We keep losing small robot joint jobs because our smallest gearbox is too fat for a wrist. I want a miniature cycloidal reducer with a flange output, 21:1, sold without a motor to people who build light arms and camera heads. It should carry 15 N m rated (about 15 kg at 100 mm), 30 N m at start and stop and 45 N m for a moment, with 3,000 rpm at the input. Keep it within 62 mm across, 48 mm long and 500 g. Backlash has to stay under 6 arc minutes. No gear bearing should have a calculated life below 2,500 hours at full rating.

It has to fit what customers already have. The link has a 44 mm bore and twelve M2.5 screws on a 50 mm circle. The arm takes six M3 screws on an 18 mm circle and one 3 mm dowel. The motor is a 40 mm servo with an 8 h6 shaft and a 3 x 3 key, good for 0.9 N m while it lifts. Its adapter plate has a 35 mm centring bore and its own twelve M2.5 screws on that same 50 mm circle. Joints work indoors, in any position, and mustn't drip grease. If one comes back, service must get at the gears without disturbing the output bearing.

Plan on 1,000 a year and a factory cost of about 350 euros. We're an ordinary drive maker: saws, presses, lathes, mills, hobbing, broaching, laser cutting, a hardening shop and cylindrical grinders. Nearby we can buy castings, forgings, sintered and moulded parts, coatings, fine form grinding, and the usual catalogue parts.

## Design

**What the wrist asks for**

With the case held and the output taken from the discs, the ratio equals the number of lobes. So I need 21 lobes in 22 ring pins. At 15 N m and 80% efficiency the motor must give 15 / 21 / 0.8 = 0.89 N m; below 79.4% it would need more than its 0.9. Friction therefore matters: the ring pins are free to turn, the drive pins get loose sleeves, and the shaft runs on rollers.

The 44 mm link bore fixes the case. Its wall needs M2 screws on a 40 mm circle, and the recesses that centre its end parts are 36.4 mm. A recess 2 mm larger would reach a radius of 19.2 mm and cut into the screw threads, which start at 19. The pins therefore go on a 34 mm circle, 2 mm in diameter. With a throw of 0.6 mm the shortening ratio is 0.6 x 22 / 17 = 0.776.

**One disc or two**

One disc, as wide as two, would have fewer pieces. At 15 N m each of two equal discs needs a tangential force of 7.5 / (0.0006 x 21) = 595 N from its eccentric. The drive pins' push along the throw, less the radial part of the flank forces, brings that to an estimated 870 N. A single disc would put 1,740 N on the shaft, 870 N on each end bearing. With a rating of 3.8 kN, that is (3.8 / 0.87)^(10/3) = 136 million turns, about 720 hours at the 3,143 rpm between shaft and output. It fails the life target.

Two discs half a turn apart nearly cancel. Their forces lie 7.82 mm apart and the shaft's bearings 20.06, so each bearing sees 870 x 7.82 / 20.06 = 339 N. I take two discs, 7.4 mm wide, of through-hardened 100Cr6. Each runs on twelve caged 2.5 x 7 rollers, straight on its hardened eccentric.

**Taking the slow turn off**

Six posts on a 22 mm circle carry loose sleeves, which roll in 6.7 mm holes in the discs. The web between these holes and the disc's bore is (22 - 13 - 6.7) / 2 = 1.15 mm, so they can't grow much.

Plain cantilever posts would be simplest. At 30 N m, with equal shares, each disc loads its worst post with 4 x 15 / (6 x 0.011) = 909 N. The lower disc acts 11.1 mm from the end of the root fillet. A 4.6 mm post has a section modulus of 9.54 mm³, so it would bend at 1,060 MPa. Carburised steel endures about 860. If the posts yield to the load instead, the upper disc takes more than its half. I therefore tie the free ends together with a support ring, which also carries the shaft's rear bearing. The roots then come down to an estimated 375 MPa, 560 in the fillet, still to be tested.

Posts pressed into the flange would be easier to grind. But they reach a radius of 13.3 mm, and the main raceway behind them is cut down to 13.1. A hole deeper than about 2.4 mm would break into it. The posts are therefore one piece with the flange, in 16MnCr5, carburised with the threads stopped off.

**An output bearing with no length to spare**

Two slim ball bearings, 7 mm wide each, would take 14 mm where a crossed roller race takes 4.74. The unit would grow from 42.4 to 51.7 mm, over the limit. Bearings only 4 mm wide would fit, but with 4 mm between their middles they would hold a tilting arm poorly. The 45° contact lines of crossed rollers meet the axis 29.5 mm apart. I use 36 crossed rollers, 2.5 mm in diameter, on a 29.5 mm circle. The output flange is the inner race, and the shaft's front bearing sits inside it at nearly the same height. The outer race is two hardened 100Cr6 rings. Their ground faces meet metal to metal, and the rollers' size class sets the preload.

The ring that holds the pins is one piece with the mounting flange, so no joint carries the gear torque. The eighteen M2 screws hold the main bearing and its loads, but no gear torque. The flange is 55.5 mm across, which covers a 4.5 mm screw head on the 50 mm circle with 0.3 mm to spare inside the edge's chamfer. A 3.5 mm band above it, turned to 44 h7, centres the unit in the link. The rest of the case that enters the bore is 0.2 mm smaller, since three stacked pieces of a full 44 mm could jam there. The spring washers on top could slip out to 44 mm, so each is pushed inward against its screw before it is tightened, and then reaches 43.8.

**Six arc minutes**

The sleeves sit only 11 mm from the axis. An ordinary running play of 0.03 mm inside and outside them would give 0.06 / 11 rad, or 19 arc minutes, before the flanks add anything. I need 0.002 mm in each fit. Grinding every piece to that would cost too much, so pins, sleeves and rollers come in classes 0.001 mm apart and are picked for the measured pieces. The bores, eccentrics and journals are ground to js5 and JS5, and the axes of eccentrics, drive holes and sockets lie in a zone of 0.007. The lobes have 0.001 mm of play at their working flanks and are eased to 0.008 at tips and roots, which leaves room for grease and warmth.

**Making a thousand a year**

The cost aim and the volume decide against forging dies and sinter tools, because nearly every face would still need cutting. The main pieces are turned from bar or tube. The hard ones are ground on our own machines. Only the cycloid flanks, the posts and the 2 mm pin seats go out for form or jig grinding.

The mass limit allows a steel case, so the pin ring is 42CrMo4, as bought. Each pin lies in a seat of its own radius, at an estimated 50 MPa, so hardening would be money spent for nothing. The cages are brass combs. The thin rings are laser-cut from spring strip, and all rollers and ring pins are bought. Indoors, a coat of oil is enough on the case.

**The motor end and the grease**

The eccentrics are 8 mm in diameter, so an 8 mm motor shaft can't go inside them. It enters a 14 mm hub that stands 6 mm behind the pilot. The hub's bore is H7, which leaves the h6 shaft at most 0.024 mm of play, and the 35 mm pilot is h7. Two M3 set screws take up the key's play, and the adapter needs a hole to reach them. The shaft floats by 0.2 mm, since the motor's own bearings hold it endwise.

Three lip seals close the output, the input and the centre. O-rings close the two spigots in the pin ring, and sealant the one between the races. No cable or hose passes through.

**Putting it together**

The main bearing is built first, face down: upper race, output flange, rollers, then pin ring and lower race. It is screwed up and checked by itself. The shaft stands in a nest with two timing pins, and takes the rear rollers, support ring, discs and spacers, front rollers and sleeves. The main bearing is lowered over this stack until the posts stop in their sockets. The unit is turned over for the post screws. Next come the ring pins, then the pin stop ring, thrust washer, grease and rear cover. Service goes in the same way, from behind, and two tapped holes jack the support ring off.

**Check against the brief**

- Ratio: met, 21 lobes in 22 pins.
- Torque of 15, 30 and 45 N m: to be tested. The post roots have margin at 30 N m by estimate. The flanks may see about 2,200 MPa at 45 N m, since the upper disc probably takes 62% of the torque.
- Gear bearing life: not yet shown. With that 62%, the upper disc's rollers carry 870 x 1.24 = 1,079 N against a rating of 7.4 kN, for about 3,200 hours. The front shaft bearing carries about 550 N, for about 3,300. But at 65% it would fall just below 2,500, so the share must first be worked out from the stiffness of posts and support ring.
- Size: met, 55.5 mm across and 42.4 mm long with the hub, against 62 and 48.
- Mass: met. I specify 420 g; the pieces add up to an estimated 366 g, against 500.
- Backlash: to be tested. I expect about 4 arc minutes from the running play, and it depends wholly on the outside grinding and the fitting. The 0.007 mm zones can add to that, by a share still to be worked out. Fitted pieces must stay together as a set.
- Motor torque: to be tested. It is 0.89 N m at 80% efficiency, but poorer grease could bring it to about 0.97, over the limit. The losses, seals included, must be added up before release; if they pass 20.6%, grease or seals must change.
- Link, arm and motor: met by the drawn holes and fits, for an H7 bore in the link with a 0.4 mm chamfer.
- Adapter: not shown. It needs an H7 bore and the hole for the set screws, must clear the heads of the link's screws behind the flange, and must bridge 12.7 mm from the pilot's shoulder to the flange. Buyers must be asked whether theirs can.
- Grease kept in: to be tested. The output seal is no stock size.
- Service: met. The rear cover comes off and the main bearing stays closed.
- Cost: not costed, so the 350 euros must still be checked against quotes. Bar stock, bought rollers and the unhardened pin ring serve it; selective fitting and the outside grinding work against it.

Two limits go to the customer. The first is the output bearing's tilting rating, which may limit how far out an arm can carry its load. There is none yet: before release it must be worked out for the rollers, races and eighteen M2 screws, and proved by test. With the axis upright, 15 kg at 100 mm already tilts the bearing with 15 N m. And the gears can be driven backward, so a joint that holds weight needs a motor with a brake.

design.py (build123d, millimetres) builds the pieces and their assembly, and ends with product, the parts list, where each made piece names the folder of its shop programs. Its other words: bodies: what moves as one, the first standing still; joins: how the copies of a body hold; joints: a tree, each at 0 in the pose drawn; couples: gears, screws, belts and cables; order: each copy with the way it comes from, and how far; show: about six seconds of the product at work; part_of: the larger machine; yearly: how many are made in a year; spec: the ratings, loads, sizes and flows of such a product; tools: tool points with their payload; tolerances: datums, sizes and fits that matter, by piece.

FILE: design.py
"""Miniature flange-output cycloidal reducer, 21:1, 15 N m: twin discs, pin coupling, crossed roller output bearing."""
from math import atan2, cos, dist, radians, sin, sqrt

from build123d import *


# Edges and fits
BREAK, LEAD_IN = 0.2, 0.3
RACE_PLAY, BASE_PLAY = 0.004, 0.02  # off the diameter of the races' ground spigots, and of the base's turned one
END_PLAY, ROOM = 0.1, 0.3  # beside a piece that runs between faces; between pieces that pass each other
SHAFT_FLOAT = 0.2  # the motor's own bearings hold the shaft endwise, within this

# Running play of the gearing, on the diameter but for the flank's: about 4 arc minutes of backlash.
# It is met by selective fitting. Ring pins (seat by seat), sleeves (post by post) and every row of rollers come in classes 0.001 apart,
# from 0.010 under to 0.004 over, and are picked for the measured pieces, which then stay together as a set.
FLANK_PLAY, PIN_PLAY, ROW_PLAY, SLEEVE_PLAY, HOLE_PLAY = 0.001, 0.002, 0.002, 0.002, 0.002
TIP_RELIEF = 0.02  # eases the lobes away from their working flanks, to 0.008 of play at tips and roots: room for grease and warmth
TRUE_POSITION = 0.007  # the zone for the axes of eccentrics, drive holes and sockets: a class takes up an error of place only by adding play

# Case
BODY_D, BLEND = 44, 0.4
FLANGE_D, FLANGE_T = 55.5, 3
BODY_H, RACE_T = 10.7, 2
BAND_H, BAND_RISE = 3.5, 0.2  # the band above the flange centres the reducer in its host; beyond it the case is smaller, to enter freely
NECK_D = BODY_D - BAND_RISE
BOSS_D, BOSS_H = 34, 3.2
MOUNT_PCD, MOUNT_HOLES, MOUNT_HOLE_D, MOUNT_THREAD, MOUNT_PITCH = 50, 12, 2.7, 2.5, 0.45  # plain (ISO 273 fine) and tapped in turn, both for M2.5
SCREW_PCD, SCREW_GROUPS, SCREW_STEP = 40, 6, 15  # groups of three
SCREW_D, SCREW_PITCH, SCREW_HOLE_D = 2, 0.4, 2.2  # M2
SCREW_L, SCREW_THREAD_DEPTH, SCREW_DRILL_DEPTH = 8, 4.6, 5.6  # they close the main bearing on the pin ring, and hold nothing else
CAP_HEADS = {2: (3.8, 1.5), 2.5: (4.5, 2)}  # ISO 4762: head and socket
WASHER_D, WASHER_T = 3.9, 0.5  # DIN 127 B
DOWEL_D, DOWEL_BORE, DOWEL_L = 1.2, 0.7, 6  # ISO 8750 spring pins, which grip in drilled holes; one clocks the races and one the base
DOWEL_ANGLE, DOWEL_DEPTHS, DOWEL_HOLE_D = 90, (3, 4), 1.3
SPIGOT_D, SPIGOT_H, SPIGOT_GAP = 36.4, 2.4, 0.1  # lower race and base in the pin ring
DOWEL_PCD = (BODY_D + SPIGOT_D) / 2  # in the middle of the pin ring's wall, about 1.5 d from each edge
RACE_SPIGOT_D, RACE_SPIGOT_H = 33.8, 1.5  # upper race in lower race
ORING_D, ORING_CORD, GROOVE_W = 35.5, 0.6, 0.8  # halfway along a spigot, squeezed by 25%
ORING_BORE = 35  # as bought; stretched onto the groove's floor, it stays there while the spigot goes in
MOUTH_D, MOUTH_L = SPIGOT_D + 0.5, 0.7  # the O-rings' lead-in of 20 degrees, ISO 3601-2

# Base
PILOT_D, PILOT_H, STEP_D, BASE_T = 35, 2.5, 39, 1.5  # the pilot centres the adapter of a 40 mm servo; from its shoulder a cone rises to the rim
BASE_SCREW_ANGLES, BASE_SCREW_L, HEAD_SEAT_W = (45, 135, 225, 315), 5, 4.4  # the heads lie in open seats, as wide as a DIN 974 counterbore

# Output flange
OUTPUT_D, OUTPUT_PROUD = 23.5, 0.3
OUTPUT_PCD, OUTPUT_HOLES, OUTPUT_THREAD, OUTPUT_PITCH = 18, 6, 3, 0.5
OUTPUT_THREAD_DEPTH, OUTPUT_DRILL_DEPTH = 4.5, 5.3
LOCATOR_D, LOCATOR_ANGLE = 3, 210  # for a 3 mm dowel, ISO 8734
LOCATOR_DEPTH = 3
CENTRE_D, CENTRE_DEPTH, LEDGE_D, LEDGE_T = 9, 2.2, 8.2, 0.5
OUTPUT_ANGLE = -9.5

# Crossed roller bearing; the races meet on bare ground faces, and the class of the rollers sets the preload
ROLLERS, ROLLER_PCD, ROLLER_D, ROLLER_L = 36, 29.5, 2.5, 2.4
RACE_GAP, RACE_RELIEF, RELIEF_DEPTH, RACE_HALF_W = 0.25, 0.5, 0.15, 2

LOBES, THROW = 21, 0.6
RING_PINS, PIN_PCD, PIN_SEAT_D, PIN_L, SEAT_MOUTH = LOBES + 1, 34, 2, 15.8, 2.3
PIN_D, RING_BORE = PIN_SEAT_D - PIN_PLAY, 34.6
DISC_T, DISC_GAP = 7.4, 0.42
TIMING_R, TIMING_D = 12.6, 2.05  # two pins of the assembly nest stand here, through the support ring and both discs

# Carrier. The posts are one piece with the output flange. Under 30 N m their roots bend at 375 MPa, 560 in the fillet,
# against 860 that the carburised steel endures. The support ring clamps their ends; a bearing round it would ease them by only 6%.
POSTS, POST_PCD, POST_FILLET = 6, 22, 0.8
POST_ANGLE = 180 / OUTPUT_HOLES  # between the tapped holes
SLEEVE_BORE, SLEEVE_L, SLEEVE_CHAMFER, DRIVE_HOLE_D = 4.6, 15.4, 0.25, 6.7
POST_D, SLEEVE_D = SLEEVE_BORE - SLEEVE_PLAY, DRIVE_HOLE_D - 2 * THROW - HOLE_PLAY
SUPPORT_D, SUPPORT_T, SOCKET_DEPTH = 29, 4, 2.5
SOCKET_D = POST_D - 0.004  # a light grip that only locates; the screws hold the ring
POST_THREAD, POST_PITCH, POST_CORE, POST_SCREW_HOLE_D = 2.5, 0.45, 2.05, 2.7
POST_SCREW_L, POST_THREAD_DEPTH, POST_DRILL_DEPTH = 5, 4.3, 5.1

# Input shaft and its four rows of caged rollers. Lives are L10 to ISO 281, at 15 N m and 3000 rpm.
DISC_BORE, NEEDLES, NEEDLE_D, NEEDLE_L = 13, 12, 2.5, 7  # C 7.4 kN against 0.87: 6500 h; C0 6.8 kN against 2.6 to 3.4 under 45 N m
JOURNAL_BORE, JOURNAL_ROLLERS, JOURNAL_ROLLER_D, JOURNAL_ROLLER_L = 13.5, 14, 2, 3.5  # C 3.8 kN against 0.35: 15000 h; C0 3.4 kN against 1.0
ECCENTRIC_D, JOURNAL_D = DISC_BORE - 2 * NEEDLE_D - ROW_PLAY, JOURNAL_BORE - 2 * JOURNAL_ROLLER_D - ROW_PLAY
CAGE_BORE, JOURNAL_CAGE_BORE, CAGE_RIM, CAGE_PLAY, SLOT_PLAY = 11, 11.3, 0.35, 0.1, 0.06
HUB_D, STUB, COLLAR_D, TIP_TAPER = 14, 6, 16.4, 0.8
STRIP_T, SPACER_D, SPACER_BORE, THRUST_D, THRUST_BORE, PIN_STOP_D, PIN_STOP_BORE = 0.38, 15.4, 9.7, 17, 14.2, 36.2, 32
MOTOR_D, MOTOR_DEPTH, KEY_W, KEY_TO = 8, 8.5, 3, 5.4  # the 8 h6 shaft of a 40 mm servo, with its 3 x 3 key
SET_SCREW_D, SET_SCREW_L, SET_SCREW_ANGLES = 3, 3, (135, 225)  # they take up the key's play, or drive a plain shaft
CHIP_ROOM_D, CHIP_ROOM_W = 11.4, 1.3
SHAFT_BORE, CAP_BORE, CAP_D, CAP_H, CAP_WALL, CAP_DEPTH = 3, 5, 5.4, 2.5, 0.8, 0.5
INPUT_SEAL, CENTRE_SEAL = (HUB_D, 20, 3), (7, 11, 2)  # bore, outside, width
SEAL_STOP_D, SEAL_STOP_T, SEAL_SHELF_D = 14.8, 0.8, 27
OUTPUT_SEAL, SEAL_SUNK = (OUTPUT_D, 30.5, 2.5), 0.1

# Heights above the rear end of the input shaft
Z_BASE = STUB
Z_THRUST = Z_BASE + INPUT_SEAL[2] + SEAL_STOP_T
Z_SUPPORT = Z_THRUST + ROOM + POST_THREAD
Z_FLOOR = Z_SUPPORT + SUPPORT_T  # the discs lie between floor and ceiling, with a spacer in each gap
Z_DISCS = [Z_FLOOR + DISC_GAP + k * (DISC_T + DISC_GAP) for k in range(2)]
Z_CEILING = Z_DISCS[1] + DISC_T + DISC_GAP
Z_PIN_RING = Z_FLOOR - STRIP_T - SPIGOT_H
Z_LOWER_RACE = Z_FLOOR + PIN_L + END_PLAY + SPIGOT_H
Z_FLANGE = Z_LOWER_RACE - BODY_H
Z_UPPER_RACE = Z_LOWER_RACE + RACE_T
Z_SHOULDER = Z_UPPER_RACE + RACE_T
Z_BOSS = Z_SHOULDER + BOSS_H
Z_FACE = Z_BOSS + OUTPUT_PROUD
Z_ROLLERS = Z_UPPER_RACE - RACE_SPIGOT_H
Z_SEAL = Z_BOSS - SEAL_SUNK - OUTPUT_SEAL[2]
SHAFT_L = Z_FACE - CENTRE_DEPTH

VEE = ROLLER_D / sqrt(2)  # from a roller's middle to the root of each race
INPUT_ANGLE = -LOBES * OUTPUT_ANGLE
SCREW_ANGLES = [360 / SCREW_GROUPS * group + SCREW_STEP * k for group in range(SCREW_GROUPS) for k in (-1, 0, 1)]
UP = (Align.CENTER, Align.CENTER, Align.MIN)
OVER = Rot(180, 0, 0)


def polar(pcd, angle, z=0):
    return (pcd / 2 * cos(radians(angle)), pcd / 2 * sin(radians(angle)), z)


def circle_of(pcd, count, start=0, z=0):
    return [polar(pcd, start + 360 / count * k, z) for k in range(count)]


def chamfered(corners):
    """The points (radius, z) of a turned outline, from its corners (diameter, z) or (diameter, z, chamfer)."""
    plain, points = [(c[0] / 2, c[1]) for c in corners], []
    for k, (r, z) in enumerate(plain):
        if len(corners[k]) == 2:
            points.append((r, z))
            continue
        for other in (plain[k - 1], plain[(k + 1) % len(plain)]):
            share = corners[k][2] / dist((r, z), other)
            points.append((r + (other[0] - r) * share, z + (other[1] - z) * share))
    return points


def half_section(corners):
    with BuildSketch(Plane.XZ) as sketch:
        with BuildLine():
            Polyline(*chamfered(corners), close=True)
        make_face()
    return sketch.sketch


def tube_section(bore, outside, height, edge=0):
    corners = [(bore, 0), (outside, 0), (outside, height), (bore, height)]
    return [(*c, edge) if edge and c[0] else c for c in corners]


def ring_sketch(bore, outside, z):
    with BuildSketch(Plane.XY.offset(z)) as sketch:
        Circle(outside / 2)
        Circle(bore / 2, mode=Mode.SUBTRACT)
    return sketch.sketch


def circles(part, d, z):
    return part.edges().filter_by(GeomType.CIRCLE).filter_by(lambda e: abs(e.radius - d / 2) < 0.01 and abs(e.center().Z - z) < 0.01)


def from_below(*places):
    return [Pos(at) * OVER for at in places]


def screw_places(z=0):
    return [polar(SCREW_PCD, angle, z) for angle in SCREW_ANGLES]


def base_screw_places(z=0):
    return [polar(SCREW_PCD, angle, z) for angle in BASE_SCREW_ANGLES]


def dowel_place(z=0):
    return polar(DOWEL_PCD, DOWEL_ANGLE, z)


def post_places(z=0):
    return circle_of(POST_PCD, POSTS, POST_ANGLE, z)


# Base: the rear cover, with the input seal and the motor's pilot, in the same steel as the pin ring. Origin: its rear face.
BASE_JOINT, BASE_FLOOR, BASE_LEDGE = Z_PIN_RING - Z_BASE, Z_THRUST - Z_BASE, Z_SUPPORT - ROOM - Z_BASE
RING_ROOM_D, HEAD_ROOM_D = SUPPORT_D + 2 * ROOM, POST_PCD + CAP_HEADS[POST_THREAD][0] + 2 * ROOM
BASE_POCKET = DOWEL_L - DOWEL_DEPTHS[1] + END_PLAY
BASE_SECTION = [
    (INPUT_SEAL[1], 0, LEAD_IN), (PILOT_D, 0, LEAD_IN), (PILOT_D, PILOT_H), (STEP_D, PILOT_H),
    (BODY_D, BASE_JOINT - BASE_T), (BODY_D, BASE_JOINT, BREAK), (SPIGOT_D - BASE_PLAY, BASE_JOINT),
    (SPIGOT_D - BASE_PLAY, BASE_JOINT + SPIGOT_H, LEAD_IN), (RING_ROOM_D, BASE_JOINT + SPIGOT_H, LEAD_IN), (RING_ROOM_D, BASE_LEDGE),
    (HEAD_ROOM_D, BASE_LEDGE), (HEAD_ROOM_D, BASE_FLOOR), (SEAL_STOP_D, BASE_FLOOR), (SEAL_STOP_D, INPUT_SEAL[2]), (INPUT_SEAL[1], INPUT_SEAL[2])]


def make_base():
    with BuildPart() as base:
        revolve(half_section(BASE_SECTION), Axis.Z)
        extrude(ring_sketch(ORING_D, BODY_D, BASE_JOINT + SPIGOT_H / 2), GROOVE_W / 2, both=True, mode=Mode.SUBTRACT)
        with BuildSketch():
            for angle in BASE_SCREW_ANGLES:
                with Locations(polar(SCREW_PCD + HEAD_SEAT_W, angle)):
                    SlotCenterToCenter(HEAD_SEAT_W, HEAD_SEAT_W, angle)
        extrude(amount=BASE_JOINT - BASE_T, mode=Mode.SUBTRACT)
        with Locations(*base_screw_places()):
            Hole(SCREW_HOLE_D / 2)
        with Locations(dowel_place(BASE_JOINT)):
            CounterSinkHole(DOWEL_HOLE_D / 2, DOWEL_HOLE_D / 2 + LEAD_IN, BASE_POCKET, 118)
    return base.part


# Pin ring: the fixed gear, one piece with the mounting flange, so that no joint carries the torque. Origin: its rear face.
# Each ring pin lies in a seat of its own radius, at about 50 MPa under 45 N m, so the steel needs no hardening.
RING_H, FLANGE_TOP = Z_LOWER_RACE - Z_PIN_RING, Z_FLANGE - Z_PIN_RING
SEATS_FROM, SEATS_TO = Z_FLOOR + SPIGOT_GAP - Z_PIN_RING, RING_H - SPIGOT_H - SPIGOT_GAP
PIN_RING_SECTION = [
    (MOUTH_D, 0), (BODY_D, 0, BREAK), (BODY_D, FLANGE_TOP - FLANGE_T), (FLANGE_D, FLANGE_TOP - FLANGE_T, BREAK), (FLANGE_D, FLANGE_TOP, BREAK),
    (BODY_D, FLANGE_TOP), (BODY_D, FLANGE_TOP + BAND_H - LEAD_IN), (NECK_D, FLANGE_TOP + BAND_H), (NECK_D, RING_H, BREAK), (MOUTH_D, RING_H), (SPIGOT_D, RING_H - MOUTH_L), (SPIGOT_D, SEATS_TO), (RING_BORE, SEATS_TO),
    (RING_BORE, SEATS_FROM), (SPIGOT_D, SEATS_FROM), (SPIGOT_D, MOUTH_L)]


def make_pin_ring():
    with BuildPart() as ring:
        revolve(half_section(PIN_RING_SECTION), Axis.Z)
        fillet(circles(ring, BODY_D, FLANGE_TOP), BLEND)
        with Locations((0, 0, FLANGE_TOP)):
            with PolarLocations(MOUNT_PCD / 2, MOUNT_HOLES):
                CounterSinkHole(MOUNT_HOLE_D / 2, MOUNT_HOLE_D / 2 + BREAK, counter_sink_angle=118)
            with PolarLocations(MOUNT_PCD / 2, MOUNT_HOLES, 180 / MOUNT_HOLES):
                CounterSinkHole(MOUNT_THREAD / 2, MOUNT_THREAD / 2 + BREAK, counter_sink_angle=118)
        with Locations(*from_below(*circle_of(PIN_PCD, RING_PINS, 0, SEATS_FROM))):  # form-ground true to the race's recess, by the firm that grinds the flanks
            CounterSinkHole(PIN_SEAT_D / 2, SEAT_MOUTH / 2, counter_sink_angle=118)
        with Locations(*screw_places(RING_H), *from_below(*base_screw_places())):
            CounterSinkHole(SCREW_D / 2, (SCREW_D + BREAK) / 2, SCREW_THREAD_DEPTH, 90)
            Hole((SCREW_D - SCREW_PITCH) / 2, SCREW_DRILL_DEPTH)
        for place, depth in zip((dowel_place(RING_H), *from_below(dowel_place())), DOWEL_DEPTHS):
            with Locations(place):
                CounterSinkHole(DOWEL_D / 2, DOWEL_D / 2 + LEAD_IN, depth, 90)
    return ring.part


# The halves of the outer race. Origin of each: the face that lies on the ring below.
RACE_BORE = ROLLER_PCD + 2 * RACE_GAP
RACE_MOUTH = ROLLER_PCD + 2 * (VEE - SPIGOT_GAP / 2)
RACE_FLANK = VEE - RACE_GAP
LOWER_RECESS, UPPER_TIP = RACE_T - RACE_SPIGOT_H - SPIGOT_GAP / 2, SPIGOT_GAP / 2 - RACE_SPIGOT_H
SHELF_FROM, SHELF_TO = RACE_HALF_W + ROOM - RACE_SPIGOT_H, Z_SEAL - Z_UPPER_RACE  # the output seal stops on this shelf
LOWER_RACE_SECTION = [
    (RACE_BORE, -SPIGOT_H), (SPIGOT_D - RACE_PLAY, -SPIGOT_H, LEAD_IN), (SPIGOT_D - RACE_PLAY, 0), (NECK_D, 0, BREAK), (NECK_D, RACE_T, BREAK),
    (RACE_SPIGOT_D, RACE_T, LEAD_IN), (RACE_SPIGOT_D, LOWER_RECESS), (RACE_MOUTH, LOWER_RECESS), (RACE_BORE, RACE_T - RACE_SPIGOT_H - RACE_FLANK)]
UPPER_RACE_SECTION = [
    (RACE_MOUTH, UPPER_TIP), (RACE_SPIGOT_D - RACE_PLAY, UPPER_TIP, BREAK), (RACE_SPIGOT_D - RACE_PLAY, 0), (NECK_D, 0, BREAK), (NECK_D, RACE_T, BREAK),
    (BOSS_D, RACE_T), (BOSS_D, RACE_T + BOSS_H, LEAD_IN), (OUTPUT_SEAL[1], RACE_T + BOSS_H, LEAD_IN), (OUTPUT_SEAL[1], SHELF_TO), (SEAL_SHELF_D, SHELF_TO),
    (SEAL_SHELF_D, SHELF_FROM), (RACE_BORE, SHELF_FROM), (RACE_BORE, RACE_FLANK - RACE_SPIGOT_H)]
DOWEL_POCKET = DOWEL_L - DOWEL_DEPTHS[0] - RACE_T + END_PLAY


def make_lower_race():
    with BuildPart() as race:
        revolve(half_section(LOWER_RACE_SECTION), Axis.Z)
        extrude(ring_sketch(ORING_D, BODY_D, -SPIGOT_H / 2), GROOVE_W / 2, both=True, mode=Mode.SUBTRACT)
        with Locations(*screw_places()):
            Hole(SCREW_HOLE_D / 2)
        with Locations(*from_below(dowel_place())):
            CounterSinkHole(DOWEL_HOLE_D / 2, DOWEL_HOLE_D / 2 + LEAD_IN, counter_sink_angle=118)
    return race.part


def make_upper_race():
    with BuildPart() as race:
        revolve(half_section(UPPER_RACE_SECTION), Axis.Z)
        fillet(circles(race, BOSS_D, RACE_T), BLEND)
        with Locations(*screw_places()):
            Hole(SCREW_HOLE_D / 2)
        with Locations(*from_below(dowel_place())):  # blind from below
            CounterSinkHole(DOWEL_HOLE_D / 2, DOWEL_HOLE_D / 2 + LEAD_IN, DOWEL_POCKET, 118)
    return race.part


# Output flange: also the inner race of the main bearing, the outer race of the shaft's front row, and the six drive posts. Origin: its underside.
OUTPUT_H = Z_FACE - Z_CEILING
INNER_RACE_D = ROLLER_PCD - 2 * RACE_GAP
VEE_Z = Z_ROLLERS - Z_CEILING
INNER_RACE_H = VEE_Z + RACE_HALF_W
VEE_FOOT_D = ROLLER_PCD - 2 * VEE + RACE_RELIEF
VEE_ROOT_D = VEE_FOOT_D - 2 * RELIEF_DEPTH
LEDGE_Z = OUTPUT_H - CENTRE_DEPTH - LEDGE_T
POST_L = Z_CEILING - Z_FLOOR + SOCKET_DEPTH
OUTPUT_SECTION = [
    (JOURNAL_BORE, 0, LEAD_IN), (INNER_RACE_D, 0, BREAK), (INNER_RACE_D, VEE_Z - RACE_FLANK), (VEE_FOOT_D, VEE_Z - RACE_RELIEF / 2),
    (VEE_ROOT_D, VEE_Z - RACE_RELIEF / 2), (VEE_ROOT_D, VEE_Z + RACE_RELIEF / 2), (VEE_FOOT_D, VEE_Z + RACE_RELIEF / 2),
    (INNER_RACE_D, VEE_Z + RACE_FLANK), (INNER_RACE_D, INNER_RACE_H), (OUTPUT_D, INNER_RACE_H), (OUTPUT_D, OUTPUT_H, LEAD_IN),
    (CENTRE_D, OUTPUT_H, LEAD_IN), (CENTRE_D, LEDGE_Z + LEDGE_T), (LEDGE_D, LEDGE_Z + LEDGE_T), (LEDGE_D, LEDGE_Z), (CENTRE_SEAL[1], LEDGE_Z),
    (CENTRE_SEAL[1], SUPPORT_T, LEAD_IN), (JOURNAL_BORE, SUPPORT_T)]


def make_output_flange():
    with BuildPart() as flange:
        revolve(half_section(OUTPUT_SECTION), Axis.Z)
        with BuildSketch(), Locations(*post_places()):  # the posts are jig-ground after hardening, by the firm that grinds the flanks
            Circle(POST_D / 2)
        extrude(amount=-POST_L)
        fillet(circles(flange, POST_D, 0), POST_FILLET)
        chamfer(circles(flange, POST_D, -POST_L), LEAD_IN)
        with Locations(*from_below(*post_places(-POST_L))):
            CounterSinkHole(POST_THREAD / 2, (POST_THREAD + BREAK) / 2, POST_THREAD_DEPTH, 90)
            Hole(POST_CORE / 2, POST_DRILL_DEPTH)
        with Locations((0, 0, OUTPUT_H)), PolarLocations(OUTPUT_PCD / 2, OUTPUT_HOLES):
            CounterSinkHole(OUTPUT_THREAD / 2, OUTPUT_THREAD / 2 + BREAK, OUTPUT_THREAD_DEPTH, 90)
            Hole((OUTPUT_THREAD - OUTPUT_PITCH) / 2, OUTPUT_DRILL_DEPTH)
        with Locations(polar(OUTPUT_PCD, LOCATOR_ANGLE, OUTPUT_H)):
            CounterSinkHole(LOCATOR_D / 2, LOCATOR_D / 2 + LEAD_IN, LOCATOR_DEPTH, 90)
    return flange.part


# Cycloid disc. The timing holes of both discs lie over the nest's pins only when the upper disc is half a turn from the lower one.
SHORTENING = THROW * RING_PINS / (PIN_PCD / 2)
TIMING_PLACES = [(side * TIMING_R - THROW, 0) for side in (1, -1)]


def flank(angle):
    """A point of the disc's outline: the path of a ring pin's centre, less the pin's radius and the play. 0 is a root.
    The relief shrinks the path, and is given back where the flank has its longest lever."""
    t, r = radians(angle), PIN_PCD / 2 - TIP_RELIEF
    x, y = r * cos(t) - THROW * cos(RING_PINS * t), r * sin(t) - THROW * sin(RING_PINS * t)
    normal = atan2(r * sin(t) - THROW * RING_PINS * sin(RING_PINS * t), r * cos(t) - THROW * RING_PINS * cos(RING_PINS * t))
    inward = PIN_D / 2 + FLANK_PLAY - TIP_RELIEF * sqrt(1 - SHORTENING ** 2)
    return (x - inward * cos(normal), y - inward * sin(normal))


def lobe_angles(steps):
    """Angles over one lobe, closer together in the roots, where the outline bends most."""
    return [360 / LOBES * (k / steps - 0.1 * sin(radians(360 * k / steps))) for k in range(steps + 1)]


def make_cycloid_disc():
    with BuildPart() as disc:
        with BuildSketch():
            with BuildLine():  # the flanks are form-ground after hardening, outside, as the shop has no such grinder
                for lobe in range(LOBES):
                    Spline(*[flank(360 / LOBES * lobe + angle) for angle in lobe_angles(32)])
            make_face()
            with Locations(*TIMING_PLACES):
                Circle(TIMING_D / 2, mode=Mode.SUBTRACT)
        extrude(amount=DISC_T)
        with Locations(*post_places(DISC_T)):
            CounterSinkHole(DRIVE_HOLE_D / 2, DRIVE_HOLE_D / 2 + LEAD_IN, counter_sink_angle=90)
        with Locations(OVER):  # the chamfer lies beside the cage's rim, so the rollers bear on their whole length
            CounterSinkHole(DISC_BORE / 2, DISC_BORE / 2 + LEAD_IN, counter_sink_angle=90)
    return disc.part


# Eccentric shaft. Origin: its rear end; the lower eccentric points to +x. The collar runs between support ring and thrust washer.
COLLAR_FROM, COLLAR_TO = Z_THRUST + STRIP_T + SHAFT_FLOAT / 2, Z_SUPPORT - SHAFT_FLOAT / 2
JOURNAL_TO = Z_CEILING + SUPPORT_T + SHAFT_FLOAT
ECCENTRIC_Z = [z + (CAGE_RIM + NEEDLE_L / 2) - DISC_T / 2 for z in Z_DISCS]
SHAFT_SECTION = [
    (MOTOR_D, 0, LEAD_IN), (HUB_D, 0, LEAD_IN), (HUB_D, COLLAR_FROM), (COLLAR_D, COLLAR_FROM, BREAK), (COLLAR_D, COLLAR_TO, BREAK), (JOURNAL_D, COLLAR_TO),
    (JOURNAL_D, JOURNAL_TO, BREAK), (CENTRE_SEAL[0], JOURNAL_TO), (CENTRE_SEAL[0], SHAFT_L - TIP_TAPER), (CENTRE_SEAL[0] - 2 * LEAD_IN, SHAFT_L),
    (CAP_BORE, SHAFT_L, 0.1), (CAP_BORE, SHAFT_L - CAP_DEPTH - CAP_H), (SHAFT_BORE, SHAFT_L - CAP_DEPTH - CAP_H), (SHAFT_BORE, MOTOR_DEPTH + CHIP_ROOM_W),
    (CHIP_ROOM_D, MOTOR_DEPTH + CHIP_ROOM_W), (CHIP_ROOM_D, MOTOR_DEPTH), (MOTOR_D, MOTOR_DEPTH)]
SET_SCREW_PLACES = [Rot(0, 0, angle) * Pos(HUB_D / 2, 0, STUB / 2) * Rot(0, 90, 0) for angle in SET_SCREW_ANGLES]


def make_eccentric_shaft():
    with BuildPart() as shaft:
        revolve(half_section(SHAFT_SECTION), Axis.Z)
        for z, side in zip(ECCENTRIC_Z, (1, -1)):
            with BuildSketch(Plane.XY.offset(z)):
                Circle(COLLAR_D / 2)
                with Locations((side * THROW, 0)):
                    Circle(ECCENTRIC_D / 2, mode=Mode.SUBTRACT)
            extrude(amount=DISC_T, mode=Mode.SUBTRACT)
        with BuildSketch():
            Rectangle(KEY_TO, KEY_W, align=(Align.MIN, Align.CENTER))
        extrude(amount=MOTOR_DEPTH, mode=Mode.SUBTRACT)
        with Locations(*SET_SCREW_PLACES):
            Hole(SET_SCREW_D / 2, HUB_D / 2)
    return shaft.part


# Cages: combs that stand on their rims. Sizes: the outer raceway, the cage's bore, and the number, diameter and length of the rollers.
ECCENTRIC_ROW = (DISC_BORE, CAGE_BORE, NEEDLES, NEEDLE_D, NEEDLE_L)
JOURNAL_ROW = (JOURNAL_BORE, JOURNAL_CAGE_BORE, JOURNAL_ROLLERS, JOURNAL_ROLLER_D, JOURNAL_ROLLER_L)


def comb(raceway, bore, rollers, d, length):
    with BuildPart() as cage:
        revolve(half_section(tube_section(bore, raceway - CAGE_PLAY, CAGE_RIM + length)), Axis.Z)
        with BuildSketch(Plane.XY.offset(CAGE_RIM)):
            with PolarLocations((raceway + bore) / 4, rollers):
                Rectangle(d, d + SLOT_PLAY)
        extrude(amount=length, mode=Mode.SUBTRACT)
    return cage.part


def make_roller_cage():
    return comb(*ECCENTRIC_ROW)


def make_journal_cage():
    return comb(*JOURNAL_ROW)


SLEEVE_SECTION = [(SLEEVE_BORE, 0, SLEEVE_CHAMFER), (SLEEVE_D, 0), (SLEEVE_D, SLEEVE_L), (SLEEVE_BORE, SLEEVE_L, SLEEVE_CHAMFER)]
SUPPORT_SECTION = [(JOURNAL_BORE, 0, LEAD_IN), (SUPPORT_D, 0, BREAK), (SUPPORT_D, SUPPORT_T, BREAK), (JOURNAL_BORE, SUPPORT_T)]


def make_drive_sleeve():  # its inner chamfer leads the post in, and stops on the post's fillet
    with BuildPart() as sleeve:
        revolve(half_section(SLEEVE_SECTION), Axis.Z)
    return sleeve.part


def make_support_ring():  # screwed against the ends of the posts; its bore is the outer race of the shaft's rear row
    with BuildPart() as ring:
        revolve(half_section(SUPPORT_SECTION), Axis.Z)
        with Locations(*post_places(SUPPORT_T)):
            CounterSinkHole(SOCKET_D / 2, SOCKET_D / 2 + LEAD_IN, SOCKET_DEPTH, 90)
            Hole(POST_SCREW_HOLE_D / 2)
        with PolarLocations(TIMING_R, 2):  # the timing holes are tapped, so that two long screws jack the ring off
            Hole(POST_THREAD / 2)
    return ring.part


def plain_ring(bore, outside, height, edge=0):
    with BuildPart() as ring:
        revolve(half_section(tube_section(bore, outside, height, edge)), Axis.Z)
    return ring.part


def make_disc_spacer():
    return plain_ring(SPACER_BORE, SPACER_D, STRIP_T)


def make_thrust_washer():
    return plain_ring(THRUST_BORE, THRUST_D, STRIP_T)


def make_pin_stop_ring():  # keeps the ends of the ring pins off the base
    return plain_ring(PIN_STOP_BORE, PIN_STOP_D, STRIP_T)


# Bought parts
def make_pin(d, length, edge):
    return plain_ring(0, d, length, edge)


def make_dowel():  # its coils are drawn as one wall, as it sits in its hole
    return plain_ring(DOWEL_BORE, DOWEL_D, DOWEL_L, 0.1)


def make_lip_seal(bore, outside, width):
    """The closed face is up; the lip leans down, toward the grease."""
    wall = (outside - bore) / 2
    with BuildPart() as seal:
        revolve(half_section([
            (outside, 0, 0.15), (outside, width, 0.1), (bore + 0.45 * wall, width), (bore + 0.3 * wall, 0.8 * width), (bore, 0.7 * width),
            (bore, 0.15 * width), (bore + 0.4 * wall, 0.15 * width), (bore + 0.7 * wall, 0.65 * width), (outside - 0.6 * wall, 0.65 * width),
            (outside - 0.6 * wall, 0)]), Axis.Z)
    return seal.part


def make_centre_cap():
    with BuildPart() as cap:
        Cylinder(CAP_D / 2, CAP_H, align=UP)
        chamfer(cap.edges().filter_by(GeomType.CIRCLE), BREAK)
        Cylinder(CAP_D / 2 - CAP_WALL, CAP_H - CAP_WALL, align=UP, mode=Mode.SUBTRACT)
    return cap.part


def make_o_ring():  # drawn as it is stretched into its groove
    with BuildPart() as ring:
        Torus((ORING_D + ORING_CORD) / 2, ORING_CORD / 2)
    return ring.part


def make_cap_screw(d, length):  # ISO 4762
    head, socket = CAP_HEADS[d]
    with BuildPart() as screw:
        revolve(half_section([(0, -length), (d, -length, 0.12 * d), (d, 0), (head, 0), (head, d, BREAK), (0, d)]), Axis.Z)
        with BuildSketch(Plane.XY.offset(d)):
            RegularPolygon(socket / 2, 6, major_radius=False)
        extrude(amount=-0.55 * d, mode=Mode.SUBTRACT)
    return screw.part


def make_set_screw():  # ISO 4026
    with BuildPart() as screw:
        revolve(half_section([(0, -SET_SCREW_L), (SET_SCREW_D, -SET_SCREW_L, 0.12 * SET_SCREW_D), (SET_SCREW_D, 0), (0, 0)]), Axis.Z)
        with BuildSketch():
            RegularPolygon(SET_SCREW_D / 4, 6, major_radius=False)
        extrude(amount=-1.2, mode=Mode.SUBTRACT)
    return screw.part


def make_spring_washer():  # drawn pressed flat
    with BuildPart() as washer:
        revolve(half_section(tube_section(SCREW_D + 0.1, WASHER_D, WASHER_T, 0.1)), Axis.Z)
        Box(WASHER_D, 0.2, WASHER_T, align=(Align.MIN, Align.CENTER, Align.MIN), mode=Mode.SUBTRACT)
    return washer.part


# Places
TURNED, CRANKED = Rot(0, 0, OUTPUT_ANGLE), Rot(0, 0, INPUT_ANGLE)
DISC_CENTRES = [polar(2 * THROW, INPUT_ANGLE + 180 * k, z) for k, z in enumerate(Z_DISCS)]
DISC_PLACES = [Pos(centre) * Rot(0, 0, OUTPUT_ANGLE + 180 * k) for k, centre in enumerate(DISC_CENTRES)]
JOURNAL_PLACES = [Pos(0, 0, z) * TURNED for z in (Z_SUPPORT, Z_CEILING)]
SPACER_HEIGHTS = [z - (DISC_GAP + STRIP_T) / 2 for z in (*Z_DISCS, Z_CEILING)]
ROLLER_PLACES = [Rot(0, 0, 360 / ROLLERS * k) * Pos(ROLLER_PCD / 2, 0, Z_ROLLERS) * Rot(0, 45 if k % 2 else -45, 0) * Pos(0, 0, -ROLLER_L / 2) for k in range(ROLLERS)]


def row_places(cages, raceway, bore, rollers, d, length):
    return [cage * Pos(at) for cage in cages for at in circle_of(raceway - d - ROW_PLAY / 2, rollers, 0, CAGE_RIM)]


if __name__ == "__main__":
    disc, sleeve, spacer, o_ring = make_cycloid_disc(), make_drive_sleeve(), make_disc_spacer(), make_o_ring()
    cage, journal_cage = make_roller_cage(), make_journal_cage()
    screw, base_screw, post_screw = make_cap_screw(SCREW_D, SCREW_L), make_cap_screw(SCREW_D, BASE_SCREW_L), make_cap_screw(POST_THREAD, POST_SCREW_L)
    set_screw, washer, dowel = make_set_screw(), make_spring_washer(), make_dowel()
    ring_pin, roller = make_pin(PIN_D, PIN_L, LEAD_IN), make_pin(ROLLER_D, ROLLER_L, 0.15)
    needle, journal_roller = make_pin(NEEDLE_D, NEEDLE_L, 0.1), make_pin(JOURNAL_ROLLER_D, JOURNAL_ROLLER_L, 0.1)
    assembly = Compound(children=[
        Location((0, 0, Z_PIN_RING)) * make_pin_ring(),  # Pin ring-1
        Location((0, 0, Z_BASE)) * make_base(),  # Base-1
        Location((0, 0, Z_LOWER_RACE)) * make_lower_race(),  # Lower race-1
        Location((0, 0, Z_UPPER_RACE)) * make_upper_race(),  # Upper race-1
        *[Location(dowel_place(z)) * dowel for z in (Z_LOWER_RACE - DOWEL_DEPTHS[0], Z_PIN_RING + DOWEL_DEPTHS[1] - DOWEL_L)],  # Dowel
        *[Location((0, 0, z)) * o_ring for z in (Z_PIN_RING + SPIGOT_H / 2, Z_LOWER_RACE - SPIGOT_H / 2)],  # O-ring
        *[Location(at) * washer for at in screw_places(Z_SHOULDER)],  # Spring washer
        *[Location(at) * screw for at in screw_places(Z_SHOULDER + WASHER_T)],  # Case screw
        *[place * base_screw for place in from_below(*base_screw_places(Z_PIN_RING - BASE_T))],  # Base screw
        *[Location(at) * ring_pin for at in circle_of(PIN_PCD, RING_PINS, 0, Z_FLOOR)],  # Ring pin
        Location((0, 0, Z_FLOOR - STRIP_T)) * make_pin_stop_ring(),  # Pin stop ring-1
        *[place * roller for place in ROLLER_PLACES],  # Main roller
        Location((0, 0, Z_SEAL)) * make_lip_seal(*OUTPUT_SEAL),  # Output seal-1
        Location((0, 0, Z_BASE + INPUT_SEAL[2])) * OVER * make_lip_seal(*INPUT_SEAL),  # Input seal-1
        Location((0, 0, Z_THRUST)) * make_thrust_washer(),  # Thrust washer-1
        Location((0, 0, Z_CEILING)) * TURNED * make_output_flange(),  # Output flange-1
        *[TURNED * Location(at) * sleeve for at in post_places(Z_FLOOR)],  # Drive sleeve
        Location((0, 0, Z_SUPPORT)) * TURNED * make_support_ring(),  # Support ring-1
        *[TURNED * place * post_screw for place in from_below(*post_places(Z_SUPPORT))],  # Post screw
        *[place * journal_cage for place in JOURNAL_PLACES],  # Journal cage
        *[place * journal_roller for place in row_places(JOURNAL_PLACES, *JOURNAL_ROW)],  # Journal roller
        Location((0, 0, Z_CEILING + LEDGE_Z - CENTRE_SEAL[2])) * make_lip_seal(*CENTRE_SEAL),  # Centre seal-1
        CRANKED * make_eccentric_shaft(),  # Eccentric shaft-1
        *[CRANKED * place * set_screw for place in SET_SCREW_PLACES],  # Set screw
        *[Location((0, 0, z)) * spacer for z in SPACER_HEIGHTS],  # Disc spacer
        Location((0, 0, SHAFT_L - CAP_DEPTH - CAP_H)) * make_centre_cap(),  # Centre cap-1
        *[place * disc for place in DISC_PLACES],  # Cycloid disc
        *[place * cage for place in DISC_PLACES],  # Roller cage
        *[place * needle for place in row_places(DISC_PLACES, *ECCENTRIC_ROW)],  # Eccentric roller
    ])


def copies(piece, count, first=1):
    return [f"{piece}-{k}" for k in range(first, first + count)]


def put(names, way, travel):
    return {"put": [names] if isinstance(names, str) else names, "from": list(way), "travel": travel}


def tapped(places, d, pitch, depth):
    return [{"male": False, "d": d, "pitch": pitch, "from": [x, y, z], "to": [x, y, z - depth]} for x, y, z in places]


ABOVE, BELOW = (0, 0, 1), (0, 0, -1)
SCREWS = len(SCREW_ANGLES)
HARD = {"material": "bearing steel 100Cr6", "finish": "bright steel"}
CARBURISED = {"material": "case-hardening steel 16MnCr5", "finish": "bright steel"}
STRIP = {"material": "spring steel", "finish": "bright steel"}
BRASS = {"material": "brass C360", "finish": "brass"}
RUBBER = {"material": "rubber NBR", "finish": "black rubber"}
RACE_RECESS = polar(SPIGOT_D, 0, RING_H - SPIGOT_H / 2)
RACE_LANDS = [polar(SPIGOT_D - RACE_PLAY, 0, -share * SPIGOT_H) for share in (0.75, 0.25)]  # on each side of the O-ring
DISC_RACEWAY, JOURNAL_RACEWAY = polar(DISC_BORE, 0, DISC_T / 2), polar(JOURNAL_BORE, 0, SUPPORT_T / 2)
JOURNALS = [polar(JOURNAL_D, 0, z + SUPPORT_T / 2) for z in (Z_SUPPORT, Z_CEILING)]
ECCENTRICS = [(side * THROW, ECCENTRIC_D / 2, z + DISC_T / 2) for z, side in zip(ECCENTRIC_Z, (1, -1))]
DRIVE_HOLES, SOCKETS = post_places(DISC_T / 2), [(x + SOCKET_D / 2, y, z) for x, y, z in post_places(SUPPORT_T - SOCKET_DEPTH / 2)]


def banded(size, places, **more):
    return [{"at": at, "size": size, **more} for at in places]


def row_steps(cage, roller, count, k, angle):
    """The cage goes down over the shaft, and the greased rollers are stood on its rim from the side."""
    rollers = [put(name, polar(2, angle + 360 / count * n), 6) for n, name in enumerate(copies(roller, count, k * count + 1))]
    return [put(f"{cage}-{k + 1}", ABOVE, 30), *rollers]


def disc_steps(k):
    return [put(f"Disc spacer-{k + 1}", ABOVE, 26), *row_steps("Roller cage", "Eccentric roller", NEEDLES, k, OUTPUT_ANGLE + 180 * k), put(f"Cycloid disc-{k + 1}", ABOVE, 26)]


product = {
    "name": "Miniature flange-output cycloidal reducer, 21:1",
    "yearly": 1000,
    "pieces": {
        "Pin ring": {"folder": "pin_ring", "material": "alloy steel 42CrMo4", "finish": "bright steel", "threads": [
            *tapped(screw_places(RING_H), SCREW_D, SCREW_PITCH, SCREW_THREAD_DEPTH), *tapped(base_screw_places(), SCREW_D, SCREW_PITCH, -SCREW_THREAD_DEPTH)]},
        "Base": {"folder": "base", "material": "alloy steel 42CrMo4", "finish": "bright steel"},
        "Lower race": {"folder": "lower_race", **HARD},
        "Upper race": {"folder": "upper_race", **HARD},
        "Output flange": {"folder": "output_flange", **CARBURISED},
        "Cycloid disc": {"folder": "cycloid_disc", **HARD},
        "Drive sleeve": {"folder": "drive_sleeve", **HARD},
        "Support ring": {"folder": "support_ring", **CARBURISED},
        "Eccentric shaft": {"folder": "eccentric_shaft", **CARBURISED},
        "Roller cage": {"folder": "roller_cage", **BRASS},
        "Journal cage": {"folder": "journal_cage", **BRASS},
        "Disc spacer": {"folder": "disc_spacer", **STRIP},
        "Thrust washer": {"folder": "thrust_washer", **STRIP},
        "Pin stop ring": {"folder": "pin_stop_ring", **STRIP},
        "Case screw": {"bought": f"ISO4762 M{SCREW_D}x{SCREW_L}", "finish": "blackened steel"},  # class 12.9, 0.55 N m, with thread locker
        "Base screw": {"bought": f"ISO4762 M{SCREW_D}x{BASE_SCREW_L}", "finish": "blackened steel"},  # 0.3 N m, with thread locker
        "Post screw": {"bought": f"ISO4762 M{POST_THREAD}x{POST_SCREW_L}", "finish": "blackened steel"},  # class 12.9, 1.2 N m, with thread locker
        "Set screw": {"bought": f"ISO4026 M{SET_SCREW_D}x{SET_SCREW_L}", "finish": "blackened steel"},  # tightened on the user's motor shaft
        "Spring washer": {"bought": "spring lock washer DIN 127 B M2", "material": "spring steel", "finish": "blackened steel"},
        "Dowel": {"bought": f"coiled spring pin ISO 8750 {DOWEL_D} x {DOWEL_L}", **STRIP},
        "Ring pin": {"bought": f"needle roller {PIN_SEAT_D} x {PIN_L}, sorted by diameter", **HARD},
        "Main roller": {"bought": f"cylindrical bearing roller {ROLLER_D} x {ROLLER_L}", **HARD},
        "Eccentric roller": {"bought": f"cylindrical bearing roller {NEEDLE_D} x {NEEDLE_L}", **HARD},
        "Journal roller": {"bought": f"cylindrical bearing roller {JOURNAL_ROLLER_D} x {JOURNAL_ROLLER_L}", **HARD},
        "Output seal": {"bought": "rotary shaft lip seal 23.5 x 30.5 x 2.5, FKM", "material": "rubber FKM", "finish": "#3d302e rubber"},  # no stock size: ordered from a seal maker
        "Input seal": {"bought": "rotary shaft lip seal 14 x 20 x 3, NBR", **RUBBER},
        "Centre seal": {"bought": "rotary shaft lip seal 7 x 11 x 2, NBR", **RUBBER},
        "Centre cap": {"bought": "rubber sealing cap for a 5 mm bore, NBR", **RUBBER},
        "O-ring": {"bought": f"ORING {ORING_BORE}x{ORING_CORD}", **RUBBER},
    },
    "bodies": {
        "case": ["Pin ring-1"],
        "input": ["Eccentric shaft-1", *copies("Set screw", 2), *copies("Disc spacer", 3), "Centre cap-1"],
        "output": ["Output flange-1", "Support ring-1", "Centre seal-1", *copies("Post screw", POSTS), *copies("Drive sleeve", POSTS),
                   *copies("Journal cage", 2), *copies("Journal roller", 2 * JOURNAL_ROLLERS)],
        "lower disc": ["Cycloid disc-1", "Roller cage-1", *copies("Eccentric roller", NEEDLES)],
        "upper disc": ["Cycloid disc-2", "Roller cage-2", *copies("Eccentric roller", NEEDLES, NEEDLES + 1)],
    },
    "joins": [
        ["Input seal-1", "Base-1", "press"], ["Output seal-1", "Upper race-1", "press"], ["Centre seal-1", "Output flange-1", "press"],
        ["Centre cap-1", "Eccentric shaft-1", "press"], ["Dowel-1", "Pin ring-1", "press"], ["Dowel-2", "Pin ring-1", "press"],
    ],
    # Sold without motor, brake or encoder, so it has no drives and no cables. Both axes turn without end.
    "joints": [
        {"name": "input", "type": "hinge", "on": "case", "moves": "input", "at": [0, 0, Z_SUPPORT], "axis": ABOVE},
        {"name": "output", "type": "hinge", "on": "case", "moves": "output", "at": [0, 0, Z_ROLLERS], "axis": ABOVE},
        {"name": "lower disc", "type": "hinge", "on": "input", "moves": "lower disc", "at": DISC_CENTRES[0], "axis": ABOVE},
        {"name": "upper disc", "type": "hinge", "on": "input", "moves": "upper disc", "at": DISC_CENTRES[1], "axis": ABOVE},
    ],
    "couples": [
        {"follows": "output", "drive": "input", "ratio": -1 / LOBES, "between": ["Drive sleeve-1", "Cycloid disc-1"]},
        {"follows": "lower disc", "drive": "output", "ratio": RING_PINS, "between": ["Cycloid disc-1", "Drive sleeve-4"]},
        {"follows": "upper disc", "drive": "output", "ratio": RING_PINS, "between": ["Cycloid disc-2", "Drive sleeve-1"]},
    ],
    # The main bearing is built face down and the gear stack upright, every loose piece lying on the one before.
    "order": [
        {"group": "carrier", "steps": [{"put": ["Output flange-1"]}, put("Centre seal-1", BELOW, 28)]},
        {"group": "lower race", "steps": [{"put": ["Lower race-1"]}, put("O-ring-2", BELOW, 6)]},
        {"group": "pin ring", "steps": [  # the squeezed O-ring keeps the lower race in its recess
            {"put": ["Pin ring-1"]}, put("Dowel-2", BELOW, 8), put("Dowel-1", ABOVE, 8), put("@lower race", ABOVE, 10)]},
        {"group": "main bearing", "steps": [  # closed, preloaded and tried by itself; nothing later opens it
            {"put": ["Upper race-1"]}, put("@carrier", BELOW, 12),  # a stepped nest bears boss and output face, and leaves the screw circle free
            *[put(name, polar(2, 360 / ROLLERS * k, -1), 6) for k, name in enumerate(copies("Main roller", ROLLERS))],  # each slides down into the open vee
            put("@pin ring", BELOW, 28),  # anaerobic sealant on the upper race's spigot, none on the joint faces; it is not drawn
            put(copies("Spring washer", SCREWS), ABOVE, 8), put(copies("Case screw", SCREWS), ABOVE, 16),  # while the stack is still clamped in the nest; each washer is pushed inward, to clear the link's bore
            put("Output seal-1", ABOVE, 6)]},
        {"group": "rear cover", "steps": [{"put": ["Base-1"]}, put("O-ring-1", ABOVE, 6), put("Input seal-1", BELOW, 6)]},
        {"put": ["Eccentric shaft-1"]},  # it stands in a nest, which also bears the support ring and carries the two timing pins
        put("Centre cap-1", ABOVE, 8),
        *row_steps("Journal cage", "Journal roller", JOURNAL_ROLLERS, 0, OUTPUT_ANGLE),
        put("Support ring-1", ABOVE, 30),
        *disc_steps(0), *disc_steps(1),
        put("Disc spacer-3", ABOVE, 12),
        *row_steps("Journal cage", "Journal roller", JOURNAL_ROLLERS, 1, OUTPUT_ANGLE),
        *[put(name, ABOVE, 26) for name in copies("Drive sleeve", POSTS)],  # one at a time, through the timed discs onto the support ring
        put("@main bearing", ABOVE, 30),  # until the posts stop in their sockets, whose grip holds the gears in while the unit is turned over
        put(copies("Post screw", POSTS), BELOW, 20),
        put(copies("Ring pin", RING_PINS), BELOW, 30),  # the unit is turned through here, for drag and backlash
        put("Pin stop ring-1", BELOW, 18),
        put("Thrust washer-1", BELOW, 12),
        put("@rear cover", BELOW, 18),  # after 2 g of lithium grease with molybdenum disulphide (friction 0.06), which is not drawn
        put(copies("Base screw", len(BASE_SCREW_ANGLES)), BELOW, 12),
        *[put(f"Set screw-{k + 1}", polar(2, INPUT_ANGLE + angle), 6) for k, angle in enumerate(SET_SCREW_ANGLES)],
    ],
    "show": [{"move": {"input": 270 * LOBES}, "seconds": 3.5}, {"move": {"input": 0}, "seconds": 3}],
    "tools": [{"on": "Output flange-1", "at": [0, 0, Z_FACE], "payload_kg": 15}],  # only a torque is rated; 15 N m is this weight on a lever of 100
    "part_of": "robot joint",
    "tolerances": {  # this fit centres the main bearing on the ring pins
        "Pin ring": {"datums": [polar(SCREW_PCD, -DOWEL_ANGLE, RING_H), RACE_RECESS], "features": [
            {"at": RACE_RECESS, "size": "JS5"}, {"at": polar(BODY_D, 0, FLANGE_TOP + BAND_H / 2), "size": "h7"}]},  # the band enters the link's bore
        "Lower race": {"datums": [polar(SCREW_PCD, -DOWEL_ANGLE), RACE_LANDS[0]], "features": [{"at": land, "size": "js5"} for land in RACE_LANDS]},
        # The gearing's raceways and holes are held about their drawn sizes, where the classes of rollers and sleeves reach them
        "Eccentric shaft": {"datums": [polar((HUB_D + COLLAR_D) / 2, 0, COLLAR_FROM), polar(HUB_D, 0, STUB)], "features": [  # hub and journals are ground in one holding
            *banded("js5", JOURNALS), *banded("js5", ECCENTRICS, position=TRUE_POSITION),
            *banded("H7", [polar(MOTOR_D, 90, MOTOR_DEPTH / 2)])]},  # for the motor's h6 shaft
        "Cycloid disc": {"datums": [polar(POST_PCD, 2 * POST_ANGLE), DISC_RACEWAY], "features": [
            *banded("JS5", [DISC_RACEWAY]), *banded("JS5", DRIVE_HOLES, position=TRUE_POSITION)]},
        "Support ring": {"datums": [polar(POST_PCD, 2 * POST_ANGLE, SUPPORT_T), JOURNAL_RACEWAY], "features": [
            *banded("JS5", [JOURNAL_RACEWAY]), *banded("JS5", SOCKETS, position=TRUE_POSITION)]},
        "Output flange": {"features": banded("JS5", [JOURNAL_RACEWAY])},
        "Base": {"features": banded("h7", [polar(PILOT_D, 0, PILOT_H / 2)])},  # the pilot enters the adapter's bore
    },
    "spec": {
        "grams": 420,
        "size": [FLANGE_D, FLANGE_D, Z_FACE],
        "mates": [["Pin ring-1", f"PCD {MOUNT_PCD}"], ["Output flange-1", f"PCD {OUTPUT_PCD}"], ["Output flange-1", "M3"]],
        "loads": [{"joint": "output", "newton_metres": 30}],  # start and stop; 15 rated, 45 momentary
        "work": [{"drive": "input", "by": "motor", "out": "output", "travel": 360 / LOBES, "newtons": 15000, "rated": 900}],  # the user's motor, at 80% efficiency
    },
}
